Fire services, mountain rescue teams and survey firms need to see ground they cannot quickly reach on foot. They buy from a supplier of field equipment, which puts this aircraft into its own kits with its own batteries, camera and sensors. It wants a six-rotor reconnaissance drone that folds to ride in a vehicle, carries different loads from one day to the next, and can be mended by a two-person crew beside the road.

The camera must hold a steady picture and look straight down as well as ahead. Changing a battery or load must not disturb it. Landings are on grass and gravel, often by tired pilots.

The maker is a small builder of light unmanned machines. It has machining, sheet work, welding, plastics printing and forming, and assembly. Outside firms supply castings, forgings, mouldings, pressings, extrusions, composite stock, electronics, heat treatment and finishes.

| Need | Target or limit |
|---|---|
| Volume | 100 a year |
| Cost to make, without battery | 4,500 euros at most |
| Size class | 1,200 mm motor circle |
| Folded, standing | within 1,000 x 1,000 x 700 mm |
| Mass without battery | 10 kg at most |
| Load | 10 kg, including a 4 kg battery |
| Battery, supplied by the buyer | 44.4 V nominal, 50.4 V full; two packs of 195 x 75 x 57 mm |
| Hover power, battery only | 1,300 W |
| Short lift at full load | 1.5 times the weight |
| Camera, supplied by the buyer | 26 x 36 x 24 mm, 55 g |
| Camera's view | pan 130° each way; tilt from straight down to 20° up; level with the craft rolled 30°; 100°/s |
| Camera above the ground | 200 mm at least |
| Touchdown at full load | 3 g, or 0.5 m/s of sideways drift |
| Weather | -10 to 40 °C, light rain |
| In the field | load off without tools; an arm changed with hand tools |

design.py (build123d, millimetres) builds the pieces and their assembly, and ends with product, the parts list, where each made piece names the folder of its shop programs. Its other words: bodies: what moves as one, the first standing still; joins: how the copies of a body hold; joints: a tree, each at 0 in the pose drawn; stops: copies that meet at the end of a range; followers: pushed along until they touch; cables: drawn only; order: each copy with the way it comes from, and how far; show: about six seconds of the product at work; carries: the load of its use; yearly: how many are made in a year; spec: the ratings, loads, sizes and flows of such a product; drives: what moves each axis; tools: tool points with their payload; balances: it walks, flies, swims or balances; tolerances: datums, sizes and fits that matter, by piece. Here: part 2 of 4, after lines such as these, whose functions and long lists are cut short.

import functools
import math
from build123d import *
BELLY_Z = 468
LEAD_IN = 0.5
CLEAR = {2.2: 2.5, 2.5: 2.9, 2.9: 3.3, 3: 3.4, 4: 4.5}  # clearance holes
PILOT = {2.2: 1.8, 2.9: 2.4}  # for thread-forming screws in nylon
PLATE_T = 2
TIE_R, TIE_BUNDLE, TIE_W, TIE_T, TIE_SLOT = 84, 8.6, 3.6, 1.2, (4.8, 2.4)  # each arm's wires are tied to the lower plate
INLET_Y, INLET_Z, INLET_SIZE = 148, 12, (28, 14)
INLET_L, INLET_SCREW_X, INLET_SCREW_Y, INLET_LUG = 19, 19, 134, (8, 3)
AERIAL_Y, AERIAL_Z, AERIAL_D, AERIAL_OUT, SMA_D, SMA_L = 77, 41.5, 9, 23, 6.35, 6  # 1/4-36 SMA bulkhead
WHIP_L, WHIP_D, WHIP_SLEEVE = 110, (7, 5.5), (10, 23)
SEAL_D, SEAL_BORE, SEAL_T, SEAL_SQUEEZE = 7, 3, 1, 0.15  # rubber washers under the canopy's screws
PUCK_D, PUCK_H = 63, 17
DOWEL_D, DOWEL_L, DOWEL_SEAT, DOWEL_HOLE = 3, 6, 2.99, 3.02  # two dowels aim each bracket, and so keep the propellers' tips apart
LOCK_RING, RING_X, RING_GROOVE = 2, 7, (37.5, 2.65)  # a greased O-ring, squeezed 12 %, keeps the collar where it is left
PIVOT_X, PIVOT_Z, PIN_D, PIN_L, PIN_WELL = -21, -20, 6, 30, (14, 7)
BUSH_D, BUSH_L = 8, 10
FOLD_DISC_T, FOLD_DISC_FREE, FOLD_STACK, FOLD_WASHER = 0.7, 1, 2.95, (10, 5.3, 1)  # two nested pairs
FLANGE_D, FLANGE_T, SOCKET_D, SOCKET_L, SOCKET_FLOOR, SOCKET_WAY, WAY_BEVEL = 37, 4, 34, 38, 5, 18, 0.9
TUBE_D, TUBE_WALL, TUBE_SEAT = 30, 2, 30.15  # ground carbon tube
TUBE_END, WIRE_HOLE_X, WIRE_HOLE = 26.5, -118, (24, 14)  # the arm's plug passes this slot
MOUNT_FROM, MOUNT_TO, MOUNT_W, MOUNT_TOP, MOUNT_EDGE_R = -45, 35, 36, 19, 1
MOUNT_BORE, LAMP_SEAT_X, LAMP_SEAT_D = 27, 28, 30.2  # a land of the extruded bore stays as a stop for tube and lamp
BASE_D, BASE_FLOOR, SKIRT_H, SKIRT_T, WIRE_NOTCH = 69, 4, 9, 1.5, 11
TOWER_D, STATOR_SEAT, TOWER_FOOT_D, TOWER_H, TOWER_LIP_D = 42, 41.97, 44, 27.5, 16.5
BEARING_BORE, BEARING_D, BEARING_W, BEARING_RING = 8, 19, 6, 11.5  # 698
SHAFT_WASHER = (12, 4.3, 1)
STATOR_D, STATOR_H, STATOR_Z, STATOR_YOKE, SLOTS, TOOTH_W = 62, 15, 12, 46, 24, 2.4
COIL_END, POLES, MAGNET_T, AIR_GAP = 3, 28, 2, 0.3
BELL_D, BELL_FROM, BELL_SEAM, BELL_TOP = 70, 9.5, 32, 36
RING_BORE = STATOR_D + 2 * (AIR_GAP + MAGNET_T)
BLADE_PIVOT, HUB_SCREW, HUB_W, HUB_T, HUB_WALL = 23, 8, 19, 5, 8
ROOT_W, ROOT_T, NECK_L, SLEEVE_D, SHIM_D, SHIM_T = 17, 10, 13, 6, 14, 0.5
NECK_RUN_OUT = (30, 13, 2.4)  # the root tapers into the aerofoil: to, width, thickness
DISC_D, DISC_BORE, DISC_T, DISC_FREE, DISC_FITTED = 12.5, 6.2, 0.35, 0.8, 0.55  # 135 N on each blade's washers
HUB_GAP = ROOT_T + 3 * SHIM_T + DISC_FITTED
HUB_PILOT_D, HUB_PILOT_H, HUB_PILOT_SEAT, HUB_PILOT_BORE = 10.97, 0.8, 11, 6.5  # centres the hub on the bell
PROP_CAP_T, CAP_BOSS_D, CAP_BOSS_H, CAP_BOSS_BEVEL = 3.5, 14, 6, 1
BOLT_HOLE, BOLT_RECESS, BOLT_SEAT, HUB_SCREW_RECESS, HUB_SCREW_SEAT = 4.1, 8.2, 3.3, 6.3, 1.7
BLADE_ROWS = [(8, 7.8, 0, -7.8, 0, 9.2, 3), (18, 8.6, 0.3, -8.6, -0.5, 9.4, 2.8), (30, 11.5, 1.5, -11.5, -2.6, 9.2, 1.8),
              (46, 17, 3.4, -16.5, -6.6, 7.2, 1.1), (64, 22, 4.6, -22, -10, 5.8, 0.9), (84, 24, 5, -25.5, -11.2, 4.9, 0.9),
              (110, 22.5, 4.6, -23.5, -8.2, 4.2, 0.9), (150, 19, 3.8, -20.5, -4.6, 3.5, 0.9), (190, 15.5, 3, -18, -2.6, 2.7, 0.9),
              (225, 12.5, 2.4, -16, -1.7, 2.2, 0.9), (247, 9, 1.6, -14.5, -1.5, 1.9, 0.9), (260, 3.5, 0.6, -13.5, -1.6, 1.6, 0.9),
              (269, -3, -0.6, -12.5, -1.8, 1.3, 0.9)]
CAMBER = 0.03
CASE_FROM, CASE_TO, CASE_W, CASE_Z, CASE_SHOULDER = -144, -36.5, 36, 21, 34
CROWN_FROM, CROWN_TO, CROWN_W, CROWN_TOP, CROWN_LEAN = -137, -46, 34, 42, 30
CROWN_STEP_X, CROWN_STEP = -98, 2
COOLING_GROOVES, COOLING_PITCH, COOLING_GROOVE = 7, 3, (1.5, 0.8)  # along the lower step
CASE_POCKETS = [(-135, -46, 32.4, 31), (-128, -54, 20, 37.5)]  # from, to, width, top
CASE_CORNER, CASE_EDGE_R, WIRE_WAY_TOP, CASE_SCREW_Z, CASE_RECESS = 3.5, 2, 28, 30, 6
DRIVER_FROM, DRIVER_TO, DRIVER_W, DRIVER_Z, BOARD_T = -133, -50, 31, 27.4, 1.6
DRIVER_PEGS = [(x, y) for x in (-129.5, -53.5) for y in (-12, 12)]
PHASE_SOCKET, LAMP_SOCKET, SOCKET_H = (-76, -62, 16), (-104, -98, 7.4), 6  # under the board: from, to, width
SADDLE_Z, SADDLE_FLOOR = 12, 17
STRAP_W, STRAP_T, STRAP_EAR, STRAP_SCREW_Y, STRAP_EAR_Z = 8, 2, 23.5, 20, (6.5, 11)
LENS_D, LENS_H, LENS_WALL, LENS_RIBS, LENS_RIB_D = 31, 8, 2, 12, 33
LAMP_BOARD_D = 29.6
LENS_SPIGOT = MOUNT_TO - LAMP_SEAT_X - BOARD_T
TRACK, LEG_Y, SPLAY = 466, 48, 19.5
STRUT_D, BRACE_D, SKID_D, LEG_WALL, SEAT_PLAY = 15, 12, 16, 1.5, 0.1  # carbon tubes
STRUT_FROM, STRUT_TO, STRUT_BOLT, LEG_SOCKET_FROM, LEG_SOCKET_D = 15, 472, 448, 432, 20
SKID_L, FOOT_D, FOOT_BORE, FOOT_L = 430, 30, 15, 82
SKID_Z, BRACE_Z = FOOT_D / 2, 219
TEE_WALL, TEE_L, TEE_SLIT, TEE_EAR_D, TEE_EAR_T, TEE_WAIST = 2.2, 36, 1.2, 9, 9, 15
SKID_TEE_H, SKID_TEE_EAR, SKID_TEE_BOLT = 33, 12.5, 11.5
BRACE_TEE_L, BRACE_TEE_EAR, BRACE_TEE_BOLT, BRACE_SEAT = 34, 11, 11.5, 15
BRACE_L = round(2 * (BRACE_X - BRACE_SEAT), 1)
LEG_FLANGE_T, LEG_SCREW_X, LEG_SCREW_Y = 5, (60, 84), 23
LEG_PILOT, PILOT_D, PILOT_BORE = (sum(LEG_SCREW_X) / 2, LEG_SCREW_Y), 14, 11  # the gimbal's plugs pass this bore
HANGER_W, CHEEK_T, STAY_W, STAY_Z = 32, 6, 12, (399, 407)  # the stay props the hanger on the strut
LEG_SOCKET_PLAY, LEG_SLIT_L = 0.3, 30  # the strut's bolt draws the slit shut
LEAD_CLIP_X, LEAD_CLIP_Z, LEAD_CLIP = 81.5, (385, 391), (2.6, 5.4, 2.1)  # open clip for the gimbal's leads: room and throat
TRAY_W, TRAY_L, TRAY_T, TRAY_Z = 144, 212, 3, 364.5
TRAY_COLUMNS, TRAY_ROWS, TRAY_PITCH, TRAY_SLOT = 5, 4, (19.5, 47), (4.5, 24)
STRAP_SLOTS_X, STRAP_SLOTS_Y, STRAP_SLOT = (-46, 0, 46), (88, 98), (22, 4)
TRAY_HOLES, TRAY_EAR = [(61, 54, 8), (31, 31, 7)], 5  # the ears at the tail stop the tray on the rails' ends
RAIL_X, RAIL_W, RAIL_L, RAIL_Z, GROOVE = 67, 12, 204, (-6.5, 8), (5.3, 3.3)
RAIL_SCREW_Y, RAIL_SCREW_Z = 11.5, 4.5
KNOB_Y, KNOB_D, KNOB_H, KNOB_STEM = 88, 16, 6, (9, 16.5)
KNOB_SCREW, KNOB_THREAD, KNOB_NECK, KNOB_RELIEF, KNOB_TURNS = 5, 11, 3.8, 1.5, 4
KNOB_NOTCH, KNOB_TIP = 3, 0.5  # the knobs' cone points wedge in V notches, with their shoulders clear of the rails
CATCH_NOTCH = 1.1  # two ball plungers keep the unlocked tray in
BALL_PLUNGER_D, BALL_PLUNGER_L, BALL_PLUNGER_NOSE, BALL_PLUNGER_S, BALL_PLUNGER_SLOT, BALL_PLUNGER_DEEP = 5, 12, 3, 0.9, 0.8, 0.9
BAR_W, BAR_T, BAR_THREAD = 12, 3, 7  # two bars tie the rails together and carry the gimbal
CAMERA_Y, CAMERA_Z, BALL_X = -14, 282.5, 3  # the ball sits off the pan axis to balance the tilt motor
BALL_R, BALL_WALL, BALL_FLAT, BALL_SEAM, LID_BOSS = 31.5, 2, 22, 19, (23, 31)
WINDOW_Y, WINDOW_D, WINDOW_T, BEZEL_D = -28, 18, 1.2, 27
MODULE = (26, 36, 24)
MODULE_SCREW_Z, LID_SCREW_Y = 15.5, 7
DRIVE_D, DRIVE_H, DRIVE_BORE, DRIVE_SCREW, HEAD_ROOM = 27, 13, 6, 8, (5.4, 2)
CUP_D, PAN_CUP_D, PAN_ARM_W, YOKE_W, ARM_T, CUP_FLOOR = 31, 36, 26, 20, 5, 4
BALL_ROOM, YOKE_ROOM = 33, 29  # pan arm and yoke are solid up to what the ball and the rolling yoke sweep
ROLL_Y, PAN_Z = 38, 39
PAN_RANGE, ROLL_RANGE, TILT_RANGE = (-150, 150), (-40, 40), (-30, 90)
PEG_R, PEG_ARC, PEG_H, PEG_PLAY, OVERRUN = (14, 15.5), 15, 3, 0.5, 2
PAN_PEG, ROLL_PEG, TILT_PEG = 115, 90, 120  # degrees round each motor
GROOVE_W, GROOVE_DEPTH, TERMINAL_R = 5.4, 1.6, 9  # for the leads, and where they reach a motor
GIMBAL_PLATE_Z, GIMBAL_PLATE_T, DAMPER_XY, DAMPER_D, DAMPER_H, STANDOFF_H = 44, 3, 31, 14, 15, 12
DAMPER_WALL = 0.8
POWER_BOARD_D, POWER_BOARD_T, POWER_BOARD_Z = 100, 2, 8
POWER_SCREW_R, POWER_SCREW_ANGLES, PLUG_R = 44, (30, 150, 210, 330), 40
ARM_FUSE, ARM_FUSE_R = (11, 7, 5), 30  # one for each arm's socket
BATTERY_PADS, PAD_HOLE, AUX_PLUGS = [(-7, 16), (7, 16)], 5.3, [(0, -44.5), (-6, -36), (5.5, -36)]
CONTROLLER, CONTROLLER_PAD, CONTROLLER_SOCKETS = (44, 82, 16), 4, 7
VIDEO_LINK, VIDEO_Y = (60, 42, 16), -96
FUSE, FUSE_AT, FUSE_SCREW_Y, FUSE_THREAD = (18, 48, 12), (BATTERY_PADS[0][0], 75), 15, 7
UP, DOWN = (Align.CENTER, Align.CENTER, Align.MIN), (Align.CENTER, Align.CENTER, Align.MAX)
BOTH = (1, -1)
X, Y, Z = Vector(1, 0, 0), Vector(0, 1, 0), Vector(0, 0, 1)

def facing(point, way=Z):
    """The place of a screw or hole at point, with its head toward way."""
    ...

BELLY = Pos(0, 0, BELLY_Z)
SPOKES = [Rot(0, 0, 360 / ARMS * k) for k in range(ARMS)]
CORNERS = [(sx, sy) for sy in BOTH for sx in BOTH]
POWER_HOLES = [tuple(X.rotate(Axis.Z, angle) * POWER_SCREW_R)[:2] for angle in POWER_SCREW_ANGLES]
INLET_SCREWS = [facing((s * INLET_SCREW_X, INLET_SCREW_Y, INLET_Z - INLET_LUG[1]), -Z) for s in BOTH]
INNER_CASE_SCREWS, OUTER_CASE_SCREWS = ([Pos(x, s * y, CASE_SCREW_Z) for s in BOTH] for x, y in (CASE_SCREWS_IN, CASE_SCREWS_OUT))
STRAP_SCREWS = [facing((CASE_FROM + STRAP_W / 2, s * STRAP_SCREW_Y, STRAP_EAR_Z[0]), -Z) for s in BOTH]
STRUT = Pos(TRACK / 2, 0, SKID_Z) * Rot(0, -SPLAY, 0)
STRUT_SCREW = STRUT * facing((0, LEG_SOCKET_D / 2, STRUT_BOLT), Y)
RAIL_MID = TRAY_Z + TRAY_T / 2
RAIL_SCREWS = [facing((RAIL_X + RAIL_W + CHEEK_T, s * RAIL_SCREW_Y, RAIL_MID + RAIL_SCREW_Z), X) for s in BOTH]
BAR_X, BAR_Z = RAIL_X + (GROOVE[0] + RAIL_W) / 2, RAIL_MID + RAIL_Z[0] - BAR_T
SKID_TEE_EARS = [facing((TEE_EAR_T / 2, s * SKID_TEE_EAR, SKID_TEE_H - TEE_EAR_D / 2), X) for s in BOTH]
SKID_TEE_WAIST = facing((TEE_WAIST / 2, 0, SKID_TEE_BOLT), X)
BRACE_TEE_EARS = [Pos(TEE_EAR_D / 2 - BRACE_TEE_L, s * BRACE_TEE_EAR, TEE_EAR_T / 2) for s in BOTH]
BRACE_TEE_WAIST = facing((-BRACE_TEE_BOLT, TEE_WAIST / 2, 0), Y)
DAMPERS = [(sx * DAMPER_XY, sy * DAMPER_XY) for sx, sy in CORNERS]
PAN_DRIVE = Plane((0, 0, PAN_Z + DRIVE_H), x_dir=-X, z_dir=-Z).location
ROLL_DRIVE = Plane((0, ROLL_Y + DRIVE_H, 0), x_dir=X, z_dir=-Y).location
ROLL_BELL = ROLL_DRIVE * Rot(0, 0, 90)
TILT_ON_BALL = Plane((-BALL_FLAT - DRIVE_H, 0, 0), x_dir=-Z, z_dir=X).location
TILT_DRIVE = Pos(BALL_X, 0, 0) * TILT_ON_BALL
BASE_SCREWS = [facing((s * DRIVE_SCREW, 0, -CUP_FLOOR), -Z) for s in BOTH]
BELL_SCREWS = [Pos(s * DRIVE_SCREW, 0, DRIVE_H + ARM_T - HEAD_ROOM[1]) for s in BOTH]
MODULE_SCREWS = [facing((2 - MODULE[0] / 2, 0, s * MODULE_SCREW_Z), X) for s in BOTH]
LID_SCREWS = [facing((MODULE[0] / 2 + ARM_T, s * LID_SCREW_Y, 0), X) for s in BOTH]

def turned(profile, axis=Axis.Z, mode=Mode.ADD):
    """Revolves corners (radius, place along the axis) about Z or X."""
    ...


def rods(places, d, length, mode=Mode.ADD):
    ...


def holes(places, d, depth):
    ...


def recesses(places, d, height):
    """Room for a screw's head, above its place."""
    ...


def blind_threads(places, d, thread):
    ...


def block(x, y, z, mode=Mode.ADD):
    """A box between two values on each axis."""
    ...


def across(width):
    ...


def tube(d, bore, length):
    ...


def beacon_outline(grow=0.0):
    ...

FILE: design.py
def make_stator_stack():
    with BuildPart() as stack:
        with BuildSketch():
            Circle(STATOR_D / 2)
            Circle(STATOR_D / 2 - 1.2, mode=Mode.SUBTRACT)
            with PolarLocations(STATOR_D / 2, SLOTS, 180 / SLOTS):
                Rectangle(4, 1.8, mode=Mode.SUBTRACT)
            with PolarLocations((STATOR_D + STATOR_YOKE) / 4 - 0.7, SLOTS):
                Rectangle((STATOR_D - STATOR_YOKE) / 2, TOOTH_W)
            Circle(STATOR_YOKE / 2)
            Circle(TOWER_D / 2, mode=Mode.SUBTRACT)
        extrude(amount=STATOR_H)
    return stack.part


def make_stator_winding():
    inner, outer = STATOR_YOKE / 2 + 1.5, STATOR_D / 2 - 1.8
    with BuildPart() as coil:
        with BuildSketch(Plane.XY.offset(-COIL_END)):
            Polygon((inner, -2.9), (outer, -3.5), (outer, 3.5), (inner, 2.9), align=None)
        extrude(amount=STATOR_H + 2 * COIL_END - 0.6)
        block((inner, outer), across(TOOTH_W), (0, STATOR_H), Mode.SUBTRACT)
    with BuildPart() as winding:
        with PolarLocations(0, SLOTS):
            add(coil.part)
        turned([(inner - 1, -COIL_END), (inner + 1, -COIL_END), (inner + 1, -1), (inner - 1, -1)])  # the links from coil to coil
    return winding.part


def make_magnet_ring():
    with BuildPart() as ring:
        with BuildSketch(Plane.XY.offset(STATOR_Z)):
            Circle(RING_BORE / 2 + 0.5)
            Circle(RING_BORE / 2 - MAGNET_T, mode=Mode.SUBTRACT)
            with PolarLocations(RING_BORE / 2 - 1, POLES):
                Rectangle(4, 1.2, mode=Mode.SUBTRACT)
        extrude(amount=STATOR_H)
        turned([(RING_BORE / 2, BELL_FROM), (BELL_D / 2, BELL_FROM), (BELL_D / 2, BELL_SEAM), (RING_BORE / 2, BELL_SEAM)])
    return ring.part


# Propeller
def make_propeller_hub():
    with BuildPart() as hub:
        with BuildSketch():
            SlotCenterToCenter(2 * BLADE_PIVOT, HUB_W)
        extrude(amount=HUB_T)
        with BuildSketch(Plane.XY.offset(HUB_T)):
            with GridLocations(2 * HUB_SCREW, 0, 2, 1):
                SlotOverall(HUB_W - 1, HUB_WALL, rotation=90)
        extrude(amount=HUB_GAP)
        rods([Pos(0, 0, 0)], HUB_PILOT_D, HUB_PILOT_H)
        holes([Pos(0, 0, HUB_T)], HUB_PILOT_BORE, HUB_T + HUB_PILOT_H)
        holes([Pos(s * HUB_SCREW, 0, HUB_T + HUB_GAP) for s in BOTH], CLEAR[3], HUB_T + HUB_GAP)
        holes([Pos(s * BLADE_PIVOT, 0, HUB_T) for s in BOTH], 4, HUB_T)
    return hub.part


def make_propeller_cap():
    bolts, screws = [Pos(s * BLADE_PIVOT, 0, BOLT_SEAT) for s in BOTH], [Pos(s * HUB_SCREW, 0, HUB_SCREW_SEAT) for s in BOTH]
    with BuildPart() as cap:
        with BuildSketch():
            SlotCenterToCenter(2 * BLADE_PIVOT, HUB_W)
        extrude(amount=PROP_CAP_T)
        rods([Pos(s * BLADE_PIVOT, 0, CAP_BOSS_H) for s in BOTH], CAP_BOSS_D, CAP_BOSS_H)
        chamfer(cap.faces().group_by(Axis.Z)[-1].edges(), CAP_BOSS_BEVEL)
        holes(bolts, BOLT_HOLE, BOLT_SEAT)
        recesses(bolts, BOLT_RECESS, CAP_BOSS_H)
        holes(screws, CLEAR[3], HUB_SCREW_SEAT)
        recesses(screws, HUB_SCREW_RECESS, CAP_BOSS_H)
    return cap.part


def blade_section(row, hand):
    """A cambered aerofoil with a round nose and a blunt trailing edge."""
    x, nose_y, nose_z, tail_y, tail_z, thick, blunt = row
    camber = CAMBER * (nose_y - tail_y) * min(1, (x - BLADE_ROWS[0][0]) / 50)
    def point(angle):
        t = (1 - math.cos(angle)) / 2
        half = (thick - 0.55 * blunt) / 2 * 2.6 * math.sqrt(t) * (1 - t) + blunt / 2 * math.sqrt(t)
        return x, hand * (nose_y + (tail_y - nose_y) * t), nose_z + (tail_z - nose_z) * t + 4 * camber * t * (1 - t) + math.copysign(half, angle)
    steps = (-1, -0.72, -0.52, -0.34, -0.16, 0, 0.16, 0.34, 0.52, 0.72, 1)
    points = [point(math.pi * step) for step in steps]
    skin = Edge.make_spline(points, parameters=[1 + math.sin(math.pi * step / 2) for step in steps])
    return Face(Wire([skin, Edge.make_line(points[-1], points[0])]))


def blade(hand):
    """Blades are paired by weight."""
    with BuildPart() as piece:
        with BuildSketch():
            Circle(ROOT_W / 2)
            Rectangle(NECK_L, ROOT_W, align=(Align.MIN, Align.CENTER))
        extrude(amount=ROOT_T / 2, both=True)
        for x, width, thick in ((NECK_L, ROOT_W, ROOT_T), NECK_RUN_OUT):
            with BuildSketch(Plane.YZ.offset(x)):
                Rectangle(width, thick)
        loft()
        loft([blade_section(row, hand) for row in BLADE_ROWS])
        Hole(SLEEVE_D / 2 + 0.075)
    return piece.part


def make_anticlockwise_blade():
    return blade(1)


def make_clockwise_blade():
    return blade(-1)


# A blade swings until its neck meets the rounded end of the hub's wall
WALL_END = Vector(HUB_SCREW - BLADE_PIVOT, (HUB_W - 1 - HUB_WALL) / 2)
BLADE_SWING = round(math.degrees(math.atan2(WALL_END.Y, WALL_END.X) - math.asin((ROOT_W + HUB_WALL) / 2 / WALL_END.length)), 1)


# Speed controller
COOLING_FROM, COOLING_Y = CROWN_STEP_X + 3, [(i - COOLING_GROOVES // 2) * COOLING_PITCH for i in range(COOLING_GROOVES)]


def make_controller_case():
    rise = CROWN_TOP - CASE_SHOULDER
    with BuildPart() as case:
        for z, end, side in ((CASE_SHOULDER, 0, 0), (CROWN_TOP, rise, rise * math.tan(math.radians(CROWN_LEAN)))):
            with BuildSketch(Plane.XY.offset(z)):
                with Locations(((CROWN_FROM + CROWN_TO) / 2, 0)):
                    Rectangle(CROWN_TO - CROWN_FROM - 2 * end, CROWN_W - 2 * side)
        loft()
        block((CROWN_STEP_X, CROWN_TO), across(CASE_W), (CROWN_TOP - CROWN_STEP, CROWN_TOP), Mode.SUBTRACT)
        with BuildSketch(Plane.XY.offset(CROWN_TOP - CROWN_STEP)):
            for y in COOLING_Y:
                SlotCenterPoint((CROWN_TO, y), (COOLING_FROM, y), COOLING_GROOVE[0])
        extrude(amount=-COOLING_GROOVE[1], mode=Mode.SUBTRACT)
        with BuildSketch(Plane.XY.offset(CASE_Z)):
            with Locations(((CASE_FROM + CASE_TO) / 2, 0)):
                RectangleRounded(CASE_TO - CASE_FROM, CASE_W, CASE_EDGE_R)
        extrude(amount=CASE_SHOULDER - CASE_Z)
        for start, end, width, top in CASE_POCKETS:
            with BuildSketch(Plane.XY.offset(CASE_Z)):
                with Locations(((start + end) / 2, 0)):
                    RectangleRounded(end - start, width, CASE_CORNER)
            extrude(amount=top - CASE_Z, mode=Mode.SUBTRACT)
        block((CROWN_TO - 1, CASE_TO), across(WIRE_NOTCH), (CASE_Z, WIRE_WAY_TOP), Mode.SUBTRACT)
        holes(INNER_CASE_SCREWS + OUTER_CASE_SCREWS, CLEAR[3], CASE_SCREW_Z - CASE_Z)
        recesses(INNER_CASE_SCREWS + OUTER_CASE_SCREWS, CASE_RECESS, CASE_SHOULDER - CASE_SCREW_Z)
    return case.part


def make_controller_saddle():
    start, end, width, _ = CASE_POCKETS[0]
    with BuildPart() as saddle:
        with BuildSketch(Plane.XY.offset(SADDLE_Z)):
            with Locations(((CASE_FROM + CASE_TO) / 2, 0)):
                RectangleRounded(CASE_TO - CASE_FROM, CASE_W, CASE_EDGE_R)
            with Locations((CASE_FROM + STRAP_W / 2, 0)):
                RectangleRounded(STRAP_W, 2 * STRAP_EAR, 2)
        extrude(amount=CASE_Z - SADDLE_Z)
        block((MOUNT_FROM - 0.3, CASE_TO), across(CASE_W), (SADDLE_Z, MOUNT_TOP), Mode.SUBTRACT)
        holes([facing((CASE_TO, 0, 0), X)], TUBE_D, CASE_TO - CASE_FROM)
        # a lip locates the case; the well inside it takes the wires
        for inset, low, high, mode in ((0.3, CASE_Z, CASE_Z + 1.5, Mode.ADD), (1.6, SADDLE_FLOOR, CASE_Z + 1.5, Mode.SUBTRACT)):
            with BuildSketch(Plane.XY.offset(low)):
                with Locations(((start + end) / 2, 0)):
                    RectangleRounded(end - start - 2 * inset, width - 2 * inset, CASE_CORNER)
            extrude(amount=high - low, mode=mode)
        block((end - 3, end), across(WIRE_NOTCH), (CASE_Z, CASE_Z + 2), Mode.SUBTRACT)
        rods([Pos(*at, DRIVER_Z) for at in DRIVER_PEGS], 4.4, DRIVER_Z - SADDLE_FLOOR)
        rods([Pos(*at, DRIVER_Z + BOARD_T) for at in DRIVER_PEGS], 1.7, BOARD_T)
        # a sleeve lines the slot in the tube
        for less, mode in ((0.5, Mode.ADD), (2.5, Mode.SUBTRACT)):
            with BuildSketch(Plane.XY.offset(SADDLE_Z)), Locations((WIRE_HOLE_X, 0)):
                SlotOverall(WIRE_HOLE[0] - less, WIRE_HOLE[1] - less)
            extrude(amount=SADDLE_FLOOR - SADDLE_Z, mode=mode)
        holes(OUTER_CASE_SCREWS, CLEAR[3], CASE_SCREW_Z)
        holes(INNER_CASE_SCREWS, PILOT[2.9], CASE_SCREW_Z - SADDLE_Z)
        holes(STRAP_SCREWS, PILOT[2.2], CASE_Z)
    return saddle.part


def make_controller_strap():
    outer, (low, high) = TUBE_D / 2 + STRAP_T, STRAP_EAR_Z
    with BuildPart() as strap:
        with BuildSketch(Plane.YZ.offset(CASE_FROM)):
            Circle(outer)
            Rectangle(2 * outer, outer, align=(Align.CENTER, Align.MIN))
            with Locations((0, (low + high) / 2)):
                Rectangle(2 * STRAP_EAR, high - low)
            with Locations((0, high)):
                Rectangle(2 * outer, outer, align=(Align.CENTER, Align.MIN), mode=Mode.SUBTRACT)
            Circle(TUBE_D / 2, mode=Mode.SUBTRACT)
            Rectangle(TUBE_D, outer, align=(Align.CENTER, Align.MIN), mode=Mode.SUBTRACT)
        extrude(amount=STRAP_W)
        fillet([e for e in strap.edges().filter_by(Axis.Z) if abs(e.center().Y) > STRAP_EAR - 0.1], 2)
        holes(STRAP_SCREWS, CLEAR[2.2], high - low)
    return strap.part


def make_speed_controller():
    top = DRIVER_Z + BOARD_T
    with BuildPart() as driver:
        with BuildSketch(Plane.XY.offset(DRIVER_Z)):
            with Locations(((DRIVER_FROM + DRIVER_TO) / 2, 0)):
                RectangleRounded(DRIVER_TO - DRIVER_FROM, DRIVER_W, 2)
            with Locations(*DRIVER_PEGS):
                Circle(1.1, mode=Mode.SUBTRACT)
        extrude(amount=BOARD_T)
        with Locations((DRIVER_TO - 36, 0, top)), GridLocations(9, 25, 6, 2):
            Box(6, 5, CASE_POCKETS[0][3] - top, align=UP)  # twelve transistors, with their pads against the case
        with Locations((DRIVER_TO - 20, 0, top)), GridLocations(15, 0, 2, 1):
            Box(8, 8, 1.4, align=UP)  # processor and gate driver
        rods([facing((DRIVER_FROM + 32, s * 4.5, top + 3.8), X) for s in BOTH], 8, 22)  # capacitors
        for start, end, width in (PHASE_SOCKET, LAMP_SOCKET):  # with the plugs in them
            block((start, end), across(width), (DRIVER_Z - SOCKET_H, DRIVER_Z))
    return driver.part


# Lamp
def make_lamp_lens():
    draft, face = math.tan(math.radians(3)), LENS_H - LENS_WALL
    spigot, bore = LAMP_SEAT_D / 2 - 0.1, LENS_D / 2 - LENS_WALL - 0.3
    with BuildPart() as lens:
        turned([(bore + 0.3, -LENS_SPIGOT), (spigot - 0.4, -LENS_SPIGOT), (spigot - 0.08, 0.6 - LENS_SPIGOT), (spigot, 0), (LENS_D / 2, 0),
                (LENS_D / 2 - face * draft, face), (LENS_D / 2 - LENS_WALL, LENS_H - 0.3), (10, LENS_H), (9, LENS_H - 0.6), (6, LENS_H - 0.6), (4, LENS_H), (0, LENS_H + 0.3),
                (0, face - 0.3), (bore, face - 0.3)])
        fillet([e for e in lens.edges().filter_by(GeomType.CIRCLE) if abs(e.radius - bore) < 0.01], 1)
        with BuildSketch():
            with PolarLocations(LENS_RIB_D / 2 - 1.5, LENS_RIBS):
                Circle(1.5)
        extrude(amount=face - 1, taper=3)
    return lens.part


def make_lamp_board():
    with BuildPart() as board:
        Cylinder(LAMP_BOARD_D / 2, BOARD_T, align=UP)
    return board.part


# Landing gear and tray
def make_leg_bracket():
    """Strut socket and tray hanger in one; the origin lies on the hub's midline, level with the strut, at the belly."""
    outside, rail_top, rail_bottom = RAIL_X + RAIL_W, RAIL_MID + RAIL_Z[1] - BELLY_Z, RAIL_MID + RAIL_Z[0] - BELLY_Z
    lowered, (room_x, room_y, throat) = BELLY.inverse(), LEAD_CLIP
    strut_x = TRACK / 2 - (STAY_Z[1] - SKID_Z) * math.tan(math.radians(SPLAY))
    stay_z, clip_z = ([z - BELLY_Z for z in span] for span in (STAY_Z, LEAD_CLIP_Z))
    with BuildPart() as bracket:
        rods([lowered * STRUT * Pos(0, 0, STRUT_TO + 2)], LEG_SOCKET_D, STRUT_TO + 2 - LEG_SOCKET_FROM)
        rods([lowered * STRUT_SCREW], 8, LEG_SOCKET_D)
        with BuildSketch(Plane.XZ):
            Polygon((RAIL_X, 0), (RAIL_X, rail_top), (outside, rail_top), (outside, rail_bottom), (outside + CHEEK_T, rail_bottom + 2),
                    (outside + CHEEK_T, rail_top + 6), (outside, rail_top + 32), (outside, 0), align=None)
        extrude(amount=HANGER_W / 2, both=True)
        for low, high, depth in ((rail_top + 5, -48, 5), (-44, -22, 2)):
            block((RAIL_X, RAIL_X + depth), across(HANGER_W - 7), (low, high), Mode.SUBTRACT)
        block((outside - 1, strut_x - 3), across(STAY_W), stay_z)
        block((LEAD_CLIP_X - 4.5, LEAD_CLIP_X + room_x / 2 + 2), (HANGER_W / 2 - 1, LEG_PILOT[1] + room_y / 2 + 2), clip_z)
        with Locations((LEAD_CLIP_X, LEG_PILOT[1], clip_z[0])):
            Box(room_x, room_y, 10, align=UP, mode=Mode.SUBTRACT)
            Box(10, throat, 10, align=(Align.MIN, Align.CENTER, Align.MIN), mode=Mode.SUBTRACT)
        with BuildSketch():
            with Locations((sum(LEG_SCREW_X) / 2, 0)):
                RectangleRounded(LEG_SCREW_X[1] - LEG_SCREW_X[0] + 12, 2 * LEG_SCREW_Y + 11, 5)
            with Locations(LEG_PILOT):
                Circle(PILOT_D / 2 + 1)
        extrude(amount=-LEG_FLANGE_T)
        split(bisect_by=Plane.XY, keep=Keep.BOTTOM)
        rods([Pos(*LEG_PILOT, PLATE_T + 1)], PILOT_D, PLATE_T + 1)  # locates the flange, and guards the leads through the plate
        holes([Pos(*LEG_PILOT, PLATE_T + 1)], PILOT_BORE, 12)
        holes([lowered * facing((outside + CHEEK_T, 0, RAIL_MID), X)], BALL_PLUNGER_D + 1, CHEEK_T)
        holes([lowered * STRUT * Pos(0, 0, STRUT_TO)], STRUT_D + LEG_SOCKET_PLAY, STRUT_TO - LEG_SOCKET_FROM + 40)
        with Locations(lowered * STRUT * Pos(0, 0, LEG_SOCKET_FROM)):
            Cone(STRUT_D / 2 + 0.8, STRUT_D / 2, 0.8, align=UP, mode=Mode.SUBTRACT)
            Box(LEG_SOCKET_D, TEE_SLIT, LEG_SLIT_L, align=(Align.MIN, Align.CENTER, Align.MIN), mode=Mode.SUBTRACT)
        holes([lowered * STRUT_SCREW], CLEAR[3], LEG_SOCKET_D)
        holes([Pos(x, s * LEG_SCREW_Y, 0) for x in LEG_SCREW_X for s in BOTH], CLEAR[3], LEG_FLANGE_T)
        holes([lowered * place for place in RAIL_SCREWS], CLEAR[3], CHEEK_T)
    return bracket.part


def make_strut():
    with BuildPart() as strut:
        with Locations((0, 0, STRUT_FROM)):
            add(tube(STRUT_D, STRUT_D - 2 * LEG_WALL, STRUT_TO - STRUT_FROM))
        holes([facing((0, STRUT_D / 2, STRUT_BOLT), Y)], 3.2, STRUT_D)
    return strut.part


def make_brace():
    return tube(BRACE_D, BRACE_D - 2 * LEG_WALL, BRACE_L)


def make_skid():
    return tube(SKID_D, SKID_D - 2 * LEG_WALL, SKID_L)


def make_foot():
    return tube(FOOT_D, FOOT_BORE, FOOT_L)


def tube_seat(mouth, d, depth):
    """A tee's bore for a tube, with its lead-in."""
    holes([mouth], d + SEAT_PLAY, depth)
    with Locations(mouth):
        Cone(d / 2, d / 2 + 0.7, 0.7, align=DOWN, mode=Mode.SUBTRACT)


def clamp_holes(ears, waist):
    holes(ears, CLEAR[3], TEE_EAR_T)
    holes([waist], CLEAR[3], TEE_WAIST)
    recesses([waist, waist * facing((0, 0, -TEE_WAIST), -Z)], 8.6, 5)
    recesses([*ears, *[ear * facing((0, 0, -TEE_EAR_T), -Z) for ear in ears]], 7, 6)


def make_skid_tee():
    with BuildPart() as tee:
        rods([facing((0, TEE_L / 2, 0), Y)], SKID_D + 2 * TEE_WALL, TEE_L)
        rods([Pos(0, 0, SKID_TEE_H)], STRUT_D + 2 * TEE_WALL, SKID_TEE_H)
        with BuildSketch(Plane.YZ):
            with Locations((0, SKID_TEE_H - TEE_EAR_D / 2)):
                SlotCenterToCenter(2 * SKID_TEE_EAR, TEE_EAR_D - 0.4)
        extrude(amount=TEE_EAR_T / 2, both=True)
        with BuildSketch(Plane.YZ):  # gussets
            Trapezoid(TEE_L + 10, SKID_TEE_H - TEE_EAR_D - 2, 58, align=(Align.CENTER, Align.MIN))
            Rectangle(TEE_L - 2, 2 * SKID_TEE_H, mode=Mode.INTERSECT)
        extrude(amount=TEE_WALL + TEE_SLIT / 2, both=True)
        for s in BOTH:
            tube_seat(facing((0, s * TEE_L / 2, 0), Y * s), SKID_D, TEE_L)
        tube_seat(Pos(0, 0, SKID_TEE_H), STRUT_D, SKID_TEE_H - STRUT_FROM)
        block(across(TEE_SLIT), across(TEE_L), (0, SKID_TEE_H), Mode.SUBTRACT)
        clamp_holes(SKID_TEE_EARS, SKID_TEE_WAIST)
    return tee.part


def make_brace_tee():
    leaning, mouth = Rot(0, -SPLAY, 0), facing((-BRACE_TEE_L, 0, 0), -X)
    with BuildPart() as tee:
        rods([leaning * Pos(0, 0, TEE_L / 2)], STRUT_D + 2 * TEE_WALL, TEE_L)
        rods([mouth], BRACE_D + 2 * TEE_WALL, BRACE_TEE_L)
        with BuildSketch():
            with Locations((TEE_EAR_D / 2 - BRACE_TEE_L, 0)):
                SlotCenterToCenter(2 * BRACE_TEE_EAR, TEE_EAR_D - 0.4, rotation=90)
        extrude(amount=TEE_EAR_T / 2, both=True)
        for s in BOTH:
            tube_seat(leaning * facing((0, 0, s * TEE_L / 2), Z * s), STRUT_D, TEE_L)
        tube_seat(mouth, BRACE_D, BRACE_TEE_L - BRACE_SEAT + 0.1)
        block((-BRACE_SEAT - 3, 0), across(TEE_SLIT), (-TEE_L, 0), Mode.SUBTRACT)
        block((-BRACE_SEAT - 3, -STRUT_D / 2), across(TEE_SLIT), (0, TEE_L), Mode.SUBTRACT)
        block((-BRACE_TEE_L, -BRACE_SEAT - 6), across(TEE_L), across(TEE_SLIT), Mode.SUBTRACT)
        clamp_holes(BRACE_TEE_EARS, BRACE_TEE_WAIST)
    return tee.part


def make_tray():
    with BuildPart() as tray:
        with BuildSketch():
            RectangleRounded(TRAY_W, TRAY_L, 4)
            with Locations((0, (TRAY_L + RAIL_L) / 4)):
                RectangleRounded(TRAY_W + 2 * TRAY_EAR, (TRAY_L - RAIL_L) / 2, 1)
            with GridLocations(*TRAY_PITCH, TRAY_COLUMNS, TRAY_ROWS):
                SlotOverall(TRAY_SLOT[1], TRAY_SLOT[0], rotation=90, mode=Mode.SUBTRACT)
            with Locations(*[(x, s * y) for x in STRAP_SLOTS_X for y in STRAP_SLOTS_Y for s in BOTH]):
                SlotOverall(*STRAP_SLOT, mode=Mode.SUBTRACT)
            for x, y, d in TRAY_HOLES:
                with GridLocations(2 * x, 2 * y, 2, 2):
                    Circle(d / 2, mode=Mode.SUBTRACT)
            for y, depth in ((KNOB_Y, KNOB_NOTCH), (-LEG_Y, CATCH_NOTCH)):
                with Locations(*[(s * TRAY_W / 2, y) for s in BOTH]):
                    RegularPolygon(depth, 4, mode=Mode.SUBTRACT)
        extrude(amount=TRAY_T)
    return tray.part


def make_cross_bar():
    with BuildPart() as bar:
        with BuildSketch():
            RectangleRounded(2 * (RAIL_X + RAIL_W) + 2, BAR_W, 2)
            with Locations(*[(s * x, 0) for x in (DAMPER_XY, BAR_X) for s in BOTH]):
                Circle(CLEAR[3] / 2, mode=Mode.SUBTRACT)
        extrude(amount=BAR_T)
    return bar.part


RAIL_SECTION = [(0, RAIL_Z[0]), (RAIL_W, RAIL_Z[0]), (RAIL_W, RAIL_Z[1]), (0, RAIL_Z[1]),
                (0, GROOVE[1] - TRAY_T / 2), (GROOVE[0], GROOVE[1] - TRAY_T / 2), (GROOVE[0], -TRAY_T / 2), (0, -TRAY_T / 2)]

RAIL_THREADS = [*[(facing((RAIL_W, sy * LEG_Y + s * RAIL_SCREW_Y, RAIL_SCREW_Z), X), 3) for s, sy in CORNERS],
                *[(facing((RAIL_W, s * y, 0), X), d) for y, d in ((KNOB_Y, KNOB_SCREW), (LEG_Y, BALL_PLUNGER_D)) for s in BOTH]]
BAR_THREADS = [facing((BAR_X - RAIL_X, s * DAMPER_XY, RAIL_Z[0]), -Z) for s in BOTH]


def make_rail():
    """Tapped for knob and catch at both ends, so that it serves on either side."""
    with BuildPart() as rail:
        with BuildSketch(Plane.XZ):
            Polygon(*RAIL_SECTION, align=None)
        extrude(amount=RAIL_L / 2, both=True)
        for place, d in RAIL_THREADS:
            holes([place], d, RAIL_W)
        blind_threads(BAR_THREADS, 3, BAR_THREAD)
    return rail.part


KNOB_TOP = KNOB_STEM[1] + KNOB_H
KNOB_CONE = KNOB_SCREW / 2 - KNOB_TIP
KNOB_PROFILE = [(KNOB_TIP, -KNOB_THREAD), (KNOB_SCREW / 2, KNOB_CONE - KNOB_THREAD), (KNOB_SCREW / 2, -KNOB_RELIEF),
                (KNOB_NECK / 2, -KNOB_RELIEF), (KNOB_NECK / 2, 0), (KNOB_STEM[0] / 2, 0), (KNOB_STEM[0] / 2, KNOB_STEM[1] - 3),
                (KNOB_D / 2, KNOB_STEM[1]), (KNOB_D / 2, KNOB_TOP - 0.8), (KNOB_D / 2 - 0.8, KNOB_TOP)]


def make_tray_knob():
    with BuildPart() as knob:
        turned([(0, -KNOB_THREAD), *KNOB_PROFILE, (0, KNOB_TOP)])
    return knob.part


# Gimbal
def drive_cup(drive, d):
    """A cup round a gimbal motor, with the floor that its base is screwed to."""
    rods([drive * Pos(0, 0, DRIVE_H - 1)], d, DRIVE_H - 1 + CUP_FLOOR)


def drive_room(drive):
    recesses([drive], DRIVE_D + 0.3, 4)
    recesses([drive * Pos(0, 0, 4)], DRIVE_D + 1, DRIVE_H - 5)
    holes([drive], DRIVE_BORE, CUP_FLOOR)
    holes([drive * Pos(0, TERMINAL_R, 0)], GROOVE_W - 0.4, CUP_FLOOR)
    holes([drive * place for place in BASE_SCREWS], CLEAR[2.5], CUP_FLOOR)


def drive_flange(drive):
    """The disc that a gimbal motor's bell carries."""
    rods([drive * Pos(0, 0, DRIVE_H + ARM_T)], DRIVE_D, ARM_T)


def flange_holes(drive):
    holes([drive * Pos(0, 0, DRIVE_H + ARM_T + 1)], DRIVE_BORE, ARM_T + 1)
    holes([drive * place for place in BELL_SCREWS], CLEAR[2.5], ARM_T)
    recesses([drive * place for place in BELL_SCREWS], HEAD_ROOM[0], HEAD_ROOM[1] + 1)


def sector(drive, radii, heights, middle, arc, mode=Mode.ADD):
    """A part of a ring round a gimbal motor's axis."""
    corners = [(radii[i], 0, heights[k]) for i, k in ((0, 0), (1, 0), (1, 1), (0, 1))]
    revolve(drive * Rot(0, 0, middle - arc / 2) * Face(Wire.make_polygon(corners)), Axis(drive), arc, mode=mode)


def stop_track(drive, heights, peg, swing):
    """The way of a peg that stands at that angle and swings between two angles from there."""
    radii = PEG_R[0] - PEG_PLAY, PEG_R[1] + PEG_PLAY
    sector(drive, radii, heights, peg + sum(swing) / 2, swing[1] - swing[0] + 2 * OVERRUN + PEG_ARC, Mode.SUBTRACT)


def elbow(reach, rise, thick, radius):
    """A rounded angle from (0, rise) to (reach, 0), outside sizes."""
    with BuildSketch() as outline:
        for inset, mode in ((0, Mode.ADD), (thick, Mode.SUBTRACT)):
            with BuildSketch(mode=mode) as corner:
                Rectangle(reach - inset, rise - inset, align=Align.MIN)
                fillet(corner.vertices().sort_by_distance((reach, rise))[0], radius - inset)
    return outline.sketch


PAN_REACH, YOKE_REACH, ELBOW_R = ROLL_Y + DRIVE_H + CUP_FLOOR, BALL_FLAT - BALL_X + DRIVE_H + CUP_FLOOR, 24
GIMBAL_BOARD, GIMBAL_BOARD_Y = (38, 26), 36
BELL_PEG, CUP_PEG = (DRIVE_H - PEG_H, DRIVE_H), (DRIVE_H - 1, DRIVE_H - 1 + PEG_H)  # from and to, above a motor's base
CUP_TRACK, BALL_TRACK = (BELL_PEG[0] - PEG_PLAY, DRIVE_H), (DRIVE_H, CUP_PEG[1] + PEG_PLAY)


def make_gimbal_base():
    pads = [(x, y - CAMERA_Y) for x, y in DAMPERS]
    with BuildPart() as base:
        with BuildSketch(Plane.XY.offset(GIMBAL_PLATE_Z)):
            for pad in pads:
                SlotCenterPoint((pad[0] / 2, pad[1] / 2), pad, DAMPER_D + 2)
            with Locations((0, GIMBAL_BOARD_Y)):
                RectangleRounded(GIMBAL_BOARD[0] + 6, GIMBAL_BOARD[1] + 4, 3)
        extrude(amount=GIMBAL_PLATE_T)
        drive_cup(PAN_DRIVE, PAN_CUP_D)
        drive_room(PAN_DRIVE)
        stop_track(PAN_DRIVE, CUP_TRACK, PAN_PEG, PAN_RANGE)
        holes([Pos(*pad, GIMBAL_PLATE_Z + GIMBAL_PLATE_T) for pad in pads], CLEAR[3], GIMBAL_PLATE_T)
    return base.part


def make_pan_arm():
    with BuildPart() as arm:
        with BuildSketch(Plane.YZ):
            add(elbow(PAN_REACH, PAN_Z, ELBOW_R - 1, ELBOW_R))
            Circle(PAN_Z - ARM_T, mode=Mode.SUBTRACT)
            RectangleRounded(2 * (ROLL_Y + 1), 2 * YOKE_ROOM, 3, mode=Mode.SUBTRACT)
        extrude(amount=PAN_ARM_W / 2, both=True)
        drive_flange(PAN_DRIVE)
        drive_cup(ROLL_DRIVE, CUP_D)
        drive_room(ROLL_DRIVE)
        flange_holes(PAN_DRIVE)
        sector(PAN_DRIVE, PEG_R, BELL_PEG, PAN_PEG, PEG_ARC)
        stop_track(ROLL_DRIVE, CUP_TRACK, ROLL_PEG, ROLL_RANGE)
        extrude(Plane.YZ * elbow(PAN_REACH, PAN_Z, GROOVE_DEPTH, ELBOW_R), GROOVE_W / 2, both=True, mode=Mode.SUBTRACT)
        block(across(GROOVE_W), (PAN_REACH - GROOVE_DEPTH, PAN_REACH), (0, CUP_D), Mode.SUBTRACT)  # the groove runs out through the cup's rim
    return arm.part


def make_roll_yoke():
    level = Plane((0, 0, 0), x_dir=-X, z_dir=-Z)
    with BuildPart() as yoke:
        with BuildSketch(level):
            add(elbow(YOKE_REACH, ROLL_Y, BALL_FLAT - 1, ELBOW_R - 2))
            with BuildSketch(mode=Mode.SUBTRACT), Locations((-BALL_X, 0)):
                Circle(BALL_ROOM)
                Rectangle(2 * (BALL_FLAT + 1.5), 2 * BALL_ROOM, mode=Mode.INTERSECT)
        extrude(amount=YOKE_W / 2, both=True)
        drive_flange(ROLL_DRIVE)
        drive_cup(TILT_DRIVE, CUP_D)
        drive_room(TILT_DRIVE)
        flange_holes(ROLL_BELL)
        sector(ROLL_DRIVE, (DRIVE_D / 2 - 1, PEG_R[1]), (DRIVE_H, DRIVE_H + ARM_T), ROLL_PEG, 2 * PEG_ARC)  # an ear on the flange carries the peg
        sector(ROLL_DRIVE, PEG_R, BELL_PEG, ROLL_PEG, PEG_ARC)
        sector(TILT_DRIVE, PEG_R, CUP_PEG, TILT_PEG, PEG_ARC)
        extrude(level * elbow(YOKE_REACH, ROLL_Y, GROOVE_DEPTH, ELBOW_R - 2), GROOVE_W / 2, both=True, mode=Mode.SUBTRACT)
    return yoke.part


def make_camera_shell():
    window = facing((0, WINDOW_Y, 0), -Y)
    with BuildPart() as shell:
        with BuildPart(mode=Mode.PRIVATE) as room:
            Sphere(BALL_R - BALL_WALL, rotation=(0, 90, 0))
            block((ARM_T - BALL_FLAT, BALL_R), (WINDOW_Y + 3.5, BALL_R), across(2 * BALL_R), Mode.INTERSECT)
        Sphere(BALL_R, rotation=(0, 90, 0))
        block((-BALL_FLAT, BALL_SEAM), (WINDOW_Y, BALL_R + 1), across(3 * BALL_R), Mode.INTERSECT)
        add(room.part, mode=Mode.SUBTRACT)
        rods([window * Pos(0, 0, 1.5)], BEZEL_D, 1.5)
        recesses([window], BEZEL_D - 4, 1.5)
        holes([window], WINDOW_D + 0.3, WINDOW_T + 0.8)
        holes([window], WINDOW_D - 3, 6)
        flange_holes(TILT_ON_BALL)
        stop_track(TILT_ON_BALL, BALL_TRACK, TILT_PEG, (-TILT_RANGE[1], -TILT_RANGE[0]))
        rods([place * Pos(0, 0, -2) for place in MODULE_SCREWS], 6, BALL_FLAT - ARM_T - MODULE[0] / 2)
        holes(MODULE_SCREWS, PILOT[2.2], 10.2)
    return shell.part


def make_camera_lid():
    boss_d, boss_x = LID_BOSS
    seam = math.sqrt((BALL_R - BALL_WALL) ** 2 - BALL_SEAM**2)
    with BuildPart() as lid:
        Sphere(BALL_R, rotation=(0, 90, 0))
        block((BALL_SEAM, BALL_FLAT + 2), across(3 * BALL_R), across(3 * BALL_R), Mode.INTERSECT)
        turned([(0, BALL_SEAM - 1.5), (seam - 0.3, BALL_SEAM - 1.5), (seam - 0.3, BALL_SEAM), (boss_d / 2, BALL_SEAM), (boss_d / 2, boss_x - 1), (boss_d / 2 - 1, boss_x), (0, boss_x)], Axis.X)
        turned([(boss_d / 2, BALL_SEAM - 1.5), (seam - 2, BALL_SEAM - 1.5), (seam - 2, BALL_SEAM + 1), (boss_d / 2 + 4, BALL_FLAT), (boss_d / 2, BALL_FLAT)], Axis.X, Mode.SUBTRACT)
        rods(LID_SCREWS, 7, ARM_T)
        holes(LID_SCREWS, CLEAR[2.5], ARM_T)
        recesses(LID_SCREWS, HEAD_ROOM[0], boss_x)
    return lid.part


def make_camera_window():
    with BuildPart() as glass:
        Cylinder(WINDOW_D / 2, WINDOW_T, align=UP)
    return glass.part


def make_camera_module():
    length, depth, height = MODULE
    with BuildPart() as module:
        Box(length, depth, height)
        rods([facing((0, WINDOW_Y + 6.5, 0), -Y)], 12, 4)
        with BuildSketch(Plane.YZ.offset(-length / 2)):
            SlotCenterToCenter(2 * MODULE_SCREW_Z, 7, rotation=90)
        extrude(amount=2)
        holes(MODULE_SCREWS, CLEAR[2.2], 2)
        holes([place * Pos(0, 0, -ARM_T) for place in LID_SCREWS], 2.5, 5)
    return module.part


def make_gimbal_stator():
    with BuildPart() as stator:
        turned([(4, 0), (DRIVE_D / 2, 0), (DRIVE_D / 2, 4), (11, 4), (11, 8.5), (4, 8.5)])
        holes([facing((s * DRIVE_SCREW, 0, 0), -Z) for s in BOTH], 2.5, 5)
    return stator.part


def make_gimbal_rotor():
    with BuildPart() as rotor:
        turned([(DRIVE_BORE / 2, 0.5), (3.98, 0.5), (3.98, 8.6), (11.3, 8.6), (11.3, 4.1), (DRIVE_D / 2, 4.1), (DRIVE_D / 2, DRIVE_H), (DRIVE_BORE / 2, DRIVE_H)])
        holes([Pos(s * DRIVE_SCREW, 0, DRIVE_H) for s in BOTH], 2.5, 4)
    return rotor.part


def make_gimbal_board():
    with BuildPart() as board:
        Box(*GIMBAL_BOARD, BOARD_T, align=UP)
        with Locations((0, 3, BOARD_T)):
            with GridLocations(11, 0, 3, 1):
                Box(7, 7, 1.2, align=UP)
            with Locations((0, -13, 0), (-14, -6.5, 0), (14, -6.5, 0)):
                Box(8, 4.5, 4.5, align=UP)
    return board.part


def make_damper():
    """A hollow ball with a vent, bonded to a stud above and a tapped insert below."""
    with BuildPart() as damper:
        with BuildSketch(Plane.XZ):
            with BuildLine():
                Polyline((5, 1.5), (5, 0), (0, 0), (0, DAMPER_H + 5), (1.5, DAMPER_H + 5), (1.5, DAMPER_H), (5, DAMPER_H), (5, DAMPER_H - 1.5))
                ThreePointArc((5, DAMPER_H - 1.5), (DAMPER_D / 2, DAMPER_H / 2), (5, 1.5))
            make_face()
            with BuildLine():
                Polyline((4.4, 2), (2.4, 2), (2.4, 7.5), (0, 7.5), (0, DAMPER_H - 2), (4.4, DAMPER_H - 2))
                ThreePointArc((4.4, DAMPER_H - 2), (DAMPER_D / 2 - DAMPER_WALL, DAMPER_H / 2), (4.4, 2))
            make_face(mode=Mode.SUBTRACT)
        revolve(axis=Axis.Z)
        holes([facing((0, 0, 0), -Z)], 3, 6.5)
        holes([facing((DAMPER_D / 2, 0, DAMPER_H / 2), X)], 1.5, 2)
    return damper.part


# Electronics
XT60, XT60_PINS = (15.5, 8.3), 7.2  # width and height of the plug, and the pitch of its pins
XT60_GRIP = 0.04  # the plug's shroud is tight on the socket
STANDOFF_SHANK = 4.2


def make_power_board():
    with BuildPart() as board:
        Cylinder(POWER_BOARD_D / 2, POWER_BOARD_T, align=UP)
        holes([Pos(*at, POWER_BOARD_T) for at in POWER_HOLES], 3.2, POWER_BOARD_T)
        holes([Pos(*at, POWER_BOARD_T) for at in BATTERY_PADS], PAD_HOLE, POWER_BOARD_T)
        holes([spoke * Pos(PLUG_R, s * XT60_PINS / 2, POWER_BOARD_T) for spoke in SPOKES for s in BOTH], 2.7, POWER_BOARD_T)
    return board.part


def make_arm_outlet():
    """XT60PW socket; the origin lies between its solder pins."""
    with BuildPart() as outlet:
        block((-1.8, 2.2), across(11), (0, 6))
        block((2.2, 7.7), across(XT60[0]), (0, XT60[1]))
        block((7.7, 15.3), across(XT60[0] - 1.8), (0.9, XT60[1] - 0.9))
    return outlet.part


def make_arm_fuse():
    with BuildPart() as fuse:
        Box(*ARM_FUSE, align=UP)
    return fuse.part


def make_arm_plug():
    with BuildPart() as plug:
        block((7.7, 24), across(XT60[0]), (0, XT60[1]))
        chamfer(plug.edges().filter_by(Axis.X).group_by(Axis.Y)[0], 0.8)
        block((7.7, 15.5), across(XT60[0] - 1.8 - XT60_GRIP), (0.9, XT60[1] - 0.9), Mode.SUBTRACT)
    return plug.part


def make_battery_inlet():
    """QS10 plug with two lugs; the origin lies in the middle of its mouth."""
    (width, height), (lug_w, lug_t) = INLET_SIZE, INLET_LUG
    with BuildPart() as inlet:
        with BuildSketch(Plane.XY.offset(-lug_t)), Locations((0, INLET_SCREW_Y - INLET_Y)):
            SlotCenterToCenter(2 * INLET_SCREW_X, lug_w)
        extrude(amount=lug_t)
        with BuildSketch(Plane.XZ):
            RectangleRounded(width, height, 5)
        extrude(amount=INLET_L)
        with BuildSketch(Plane.XZ):
            RectangleRounded(width - 2.4, height - 2.4, 4)
            with GridLocations(width / 2, 0, 2, 1):
                Circle(3.5, mode=Mode.SUBTRACT)
        extrude(amount=10, mode=Mode.SUBTRACT)
        holes([Pos(0, -INLET_Y, -INLET_Z) * place for place in INLET_SCREWS], CLEAR[2.9], lug_t)
    return inlet.part


def make_pack_fuse():
    """The fuse in its holder, under a clip-on cover; the base is tapped for two screws."""
    with BuildPart() as holder:
        with BuildSketch():
            RectangleRounded(*FUSE[:2], 3)
        extrude(amount=FUSE[2])
        chamfer(holder.faces().sort_by(Axis.Z)[-1].edges(), 0.8)
        holes([facing((0, s * FUSE_SCREW_Y, 0), -Z) for s in BOTH], 3, FUSE_THREAD)
    return holder.part


def make_status_lamp():
    with BuildPart() as lamp:
        extrude(beacon_outline(), 6)
        chamfer(lamp.faces().sort_by(Axis.Z)[-1].edges(), 1)
    return lamp.part


def cased_unit(size, sockets):
    """A small electronics case with rows of sockets in both ends."""
    width, length, height = size
    with BuildPart() as unit:
        with BuildSketch():
            RectangleRounded(width, length, 3)
        extrude(amount=height)
        chamfer(unit.faces().sort_by(Axis.Z)[-1].edges(), 1)
        with Locations((0, 0, height / 2)), GridLocations((width - 6) / sockets, length, sockets, 2):
            Box((width - 6) / sockets - 1.5, 3, 5, mode=Mode.SUBTRACT)
    return unit.part


def make_flight_controller():
    return cased_unit(CONTROLLER, CONTROLLER_SOCKETS)


def make_video_link():
    """One radio for picture, control and telemetry, with a coaxial socket on each side."""
    with BuildPart() as link:
        add(cased_unit(VIDEO_LINK, 3))
        rods([facing((s * (VIDEO_LINK[0] / 2 + SMA_L), 0, VIDEO_LINK[2] / 2), X * s) for s in BOTH], SMA_D, SMA_L)
    return link.part


def make_aerial():
    """An elbow on z, and the whip hanging from it along x."""
    r, (sleeve_d, sleeve_l), (root_d, tip_d) = AERIAL_D / 2, WHIP_SLEEVE, WHIP_D
    with BuildPart() as whip:
        turned([(0, -sleeve_d / 2 - 0.5), (sleeve_d / 2, -sleeve_d / 2 - 0.5), (sleeve_d / 2, sleeve_l - 2), (root_d / 2, sleeve_l), (tip_d / 2, WHIP_L), (0, WHIP_L)], Axis.X)
        fillet([whip.edges().filter_by(GeomType.CIRCLE).sort_by(Axis.X)[end] for end in (0, -1)], 2)
    with BuildPart() as aerial:
        turned([(0, -SMA_L), (SMA_D / 2, -SMA_L), (SMA_D / 2, 0), (r, 0), (r, 13), (r - 1, 14), (r - 1, AERIAL_OUT), (0, AERIAL_OUT)])
        with Locations((0, 0, AERIAL_OUT)):
            add(whip.part)
    return aerial.part


def make_aerial_nut():
    with BuildPart() as nut:
        with BuildSketch():
            RegularPolygon(4, 6, major_radius=False)
        extrude(amount=2)
        Hole(SMA_D / 2)
    return nut.part


def make_controller_pad():
    with BuildPart() as pad:
        with BuildSketch():
            RectangleRounded(CONTROLLER[0] - 4, 20, 3)
        extrude(amount=CONTROLLER_PAD)
    return pad.part


def make_puck():
    with BuildPart() as puck:
        Cylinder(PUCK_D / 2, PUCK_H - 1.5, align=UP)
        fillet(puck.edges().filter_by(GeomType.CIRCLE), 7)
        rods([Pos(0, 0, PUCK_H)], PUCK_D - 20, 2)
        chamfer(puck.faces().sort_by(Axis.Z)[-1].edges(), 1)
        turned([(PUCK_D / 2 - 10, PUCK_H - 2.5), (PUCK_D / 2 - 9, PUCK_H - 2.5), (PUCK_D / 2 - 9, PUCK_H), (PUCK_D / 2 - 10, PUCK_H)], mode=Mode.SUBTRACT)
    return puck.part


# Standard parts
def hexagon_socket(key, top, depth):
    with BuildSketch(Plane.XY.offset(top)) as socket:
        RegularPolygon(key / 2, 6, major_radius=False)
    extrude(socket.sketch, -depth, mode=Mode.SUBTRACT)


def make_button_screw(d, length):
    """ISO 7380"""
    head, height, key = {2.5: (4.7, 1.4, 1.5), 3: (5.7, 1.65, 2), 4: (7.6, 2.2, 2.5)}[d]
    with BuildPart() as screw:
        with BuildSketch(Plane.XZ):
            with BuildLine():
                Polyline((0.65 * key, height), (0, height), (0, -length), (0.38 * d, -length), (d / 2, 0.12 * d - length), (d / 2, 0), (head / 2, 0), (head / 2, 0.15 * height))
                RadiusArc((head / 2, 0.15 * height), (0.65 * key, height), -0.6 * head)
            make_face()
        revolve(axis=Axis.Z)
        hexagon_socket(key, height, 0.6 * height)
    return screw.part


def make_cap_screw(d, length):
    """ISO 4762"""
    with BuildPart() as screw:
        turned([(0, -length), (0.38 * d, -length), (d / 2, 0.12 * d - length), (d / 2, 0), (2.75, 0), (2.75, 0.9 * d), (2.5, d), (0, d)])
        hexagon_socket(2.5, d, 0.55 * d)
    return screw.part


def make_set_screw():
    """ISO 4026 M3 x 5"""
    with BuildPart() as screw:
        turned([(0, -5), (1.15, -5), (1.5, -4.65), (1.5, 0), (0, 0)])
        hexagon_socket(1.5, 0, 2)
    return screw.part


def make_tapping_screw(d, length):
    with BuildPart() as screw:
        turned([(0, -length), (0.1 * d, -length), (d / 2, 0.8 * d - length), (d / 2, 0), (0.95 * d, 0), (0.95 * d, 0.48 * d), (0.62 * d, 0.83 * d), (0, 0.83 * d)])
        with Locations((0, 0, 0.83 * d)), PolarLocations(0, 2, angular_range=180):
            Box(d, 0.22 * d, 0.45 * d, align=DOWN, mode=Mode.SUBTRACT)
    return screw.part


def make_lock_nut(d):
    """ISO 10511"""
    flats, hexagon, height = {3: (5.5, 2.4, 4), 5: (8, 4.7, 6.2)}[d]
    with BuildPart() as nut:
        with BuildSketch():
            RegularPolygon(flats / 2, 6, major_radius=False)
        extrude(amount=hexagon)
        turned([(0, hexagon), (0.47 * flats, hexagon), (0.4 * flats, height), (0, height)])
        Hole(d / 2)
    return nut.part


def make_standoff():
    with BuildPart() as standoff:
        with BuildSketch():
            RegularPolygon(2.75, 6, major_radius=False)
        extrude(amount=STANDOFF_H)
        Hole(1.5)
    return standoff.part


def make_clinch_standoff():
    return tube(STANDOFF_SHANK, 3, POWER_BOARD_Z)


PIN_THREAD, PIN_NECK, PIN_TAIL = 5, (3.86, 2.4), 9.5


def make_fold_pin():
    """ISO 7379 shoulder screw; the origin lies at the shoulder's end."""
    neck_d, neck_l = PIN_NECK
    with BuildPart() as pin:
        turned([(0, -PIN_TAIL), (2, -PIN_TAIL), (PIN_THREAD / 2, LEAD_IN - PIN_TAIL), (PIN_THREAD / 2, -neck_l), (neck_d / 2, -neck_l), (neck_d / 2, 0),
                (PIN_D / 2 - 0.2, 0), (PIN_D / 2, 0.2), (PIN_D / 2, PIN_L), (5, PIN_L), (5, PIN_L + 4.1), (4.6, PIN_L + 4.5), (0, PIN_L + 4.5)])
        hexagon_socket(3, PIN_L + 4.5, 2.4)
    return pin.part


def make_dowel():
    with BuildPart() as dowel:
        Cylinder(DOWEL_D / 2, DOWEL_L, align=UP)
        chamfer(dowel.edges().filter_by(GeomType.CIRCLE), 0.3)
    return dowel.part


def make_fold_bush():
    return tube(BUSH_D, PIN_D + 0.03, BUSH_L)


def make_blade_washer():
    return tube(SHIM_D, SLEEVE_D + 0.1, SHIM_T)


def make_disc_spring(thick, free):
    """DIN 2093 12.5 x 6.2, unloaded; it stands on its inner edge."""
    with BuildPart() as disc:
        turned([(DISC_BORE / 2, 0), (DISC_D / 2, free - thick), (DISC_D / 2, free), (DISC_BORE / 2, thick)])
    return disc.part


def make_shim():
    """DIN 988"""
    return tube(12, SLEEVE_D, SHIM_T)


def make_fold_washer():
    return tube(*FOLD_WASHER)


def make_shaft_washer():
    return tube(*SHAFT_WASHER)


def make_ball_plunger_body():
    r = BALL_PLUNGER_NOSE / 2
    lip = 0.12 * r
    mouth = math.sqrt(r * r - max(0, r - BALL_PLUNGER_S - lip) ** 2) + 0.02
    with BuildPart() as body:
        with Locations((0, 0, -BALL_PLUNGER_L / 2)):
            Cylinder(BALL_PLUNGER_D / 2, BALL_PLUNGER_L)
        chamfer(body.edges().filter_by(GeomType.CIRCLE), 0.08 * BALL_PLUNGER_D)
        with Locations((0, 0, -lip / 2)):
            Cylinder(mouth, lip, mode=Mode.SUBTRACT)  # rolled in, keeps the ball
        with Locations((0, 0, -lip - 0.3 * BALL_PLUNGER_L)):
            Cylinder(r + 0.05, 0.6 * BALL_PLUNGER_L, mode=Mode.SUBTRACT)  # room for the spring
        with Locations((0, 0, BALL_PLUNGER_DEEP / 2 - BALL_PLUNGER_L)):
            Box(2 * BALL_PLUNGER_D, BALL_PLUNGER_SLOT, BALL_PLUNGER_DEEP, mode=Mode.SUBTRACT)
    return body.part


def make_ball_plunger_ball():
    with BuildPart() as ball:
        with Locations((0, 0, BALL_PLUNGER_S - BALL_PLUNGER_NOSE / 2)):
            Sphere(BALL_PLUNGER_NOSE / 2)
    return ball.part


TIE_Z = PLATE_T + 2.4  # of the two power wires under the tie


def make_cable_tie():
    """Round an arm's wires and through the plate, whose underside is z = 0."""
    with BuildPart() as tie:
        for grow, mode in ((TIE_T, Mode.ADD), (0, Mode.SUBTRACT)):
            with BuildSketch(Plane.YZ), Locations((0, TIE_Z)):
                Circle(TIE_BUNDLE / 2 + grow)
                Rectangle(TIE_BUNDLE + 2 * grow, TIE_Z + grow, align=(Align.CENTER, Align.MAX))
            extrude(amount=TIE_W / 2, both=True, mode=mode)
        with Locations((0, 0, TIE_Z + TIE_BUNDLE / 2 + 0.2)):
            Box(6.2, 6.4, 4.6, align=UP)
    return tie.part


def make_lock_ring():
    with BuildPart() as ring:
        Torus((SOCKET_D + LOCK_RING) / 2, LOCK_RING / 2)
    return ring.part


def make_canopy_washer():
    return tube(SEAL_D, SEAL_BORE, SEAL_T)


def make_inner_ring():
    return tube(BEARING_RING, BEARING_BORE, BEARING_W)


def make_outer_ring():
    """With its balls, and the shields set back from both faces."""
    inner, land, outer = BEARING_RING / 2 + 0.05, TOWER_LIP_D / 2 - 0.1, BEARING_D / 2
    with BuildPart() as ring:
        turned([(inner, 0.3), (land, 0.3), (land, 0), (outer, 0), (outer, BEARING_W), (land, BEARING_W), (land, BEARING_W - 0.3), (inner, BEARING_W - 0.3)])
    return ring.part
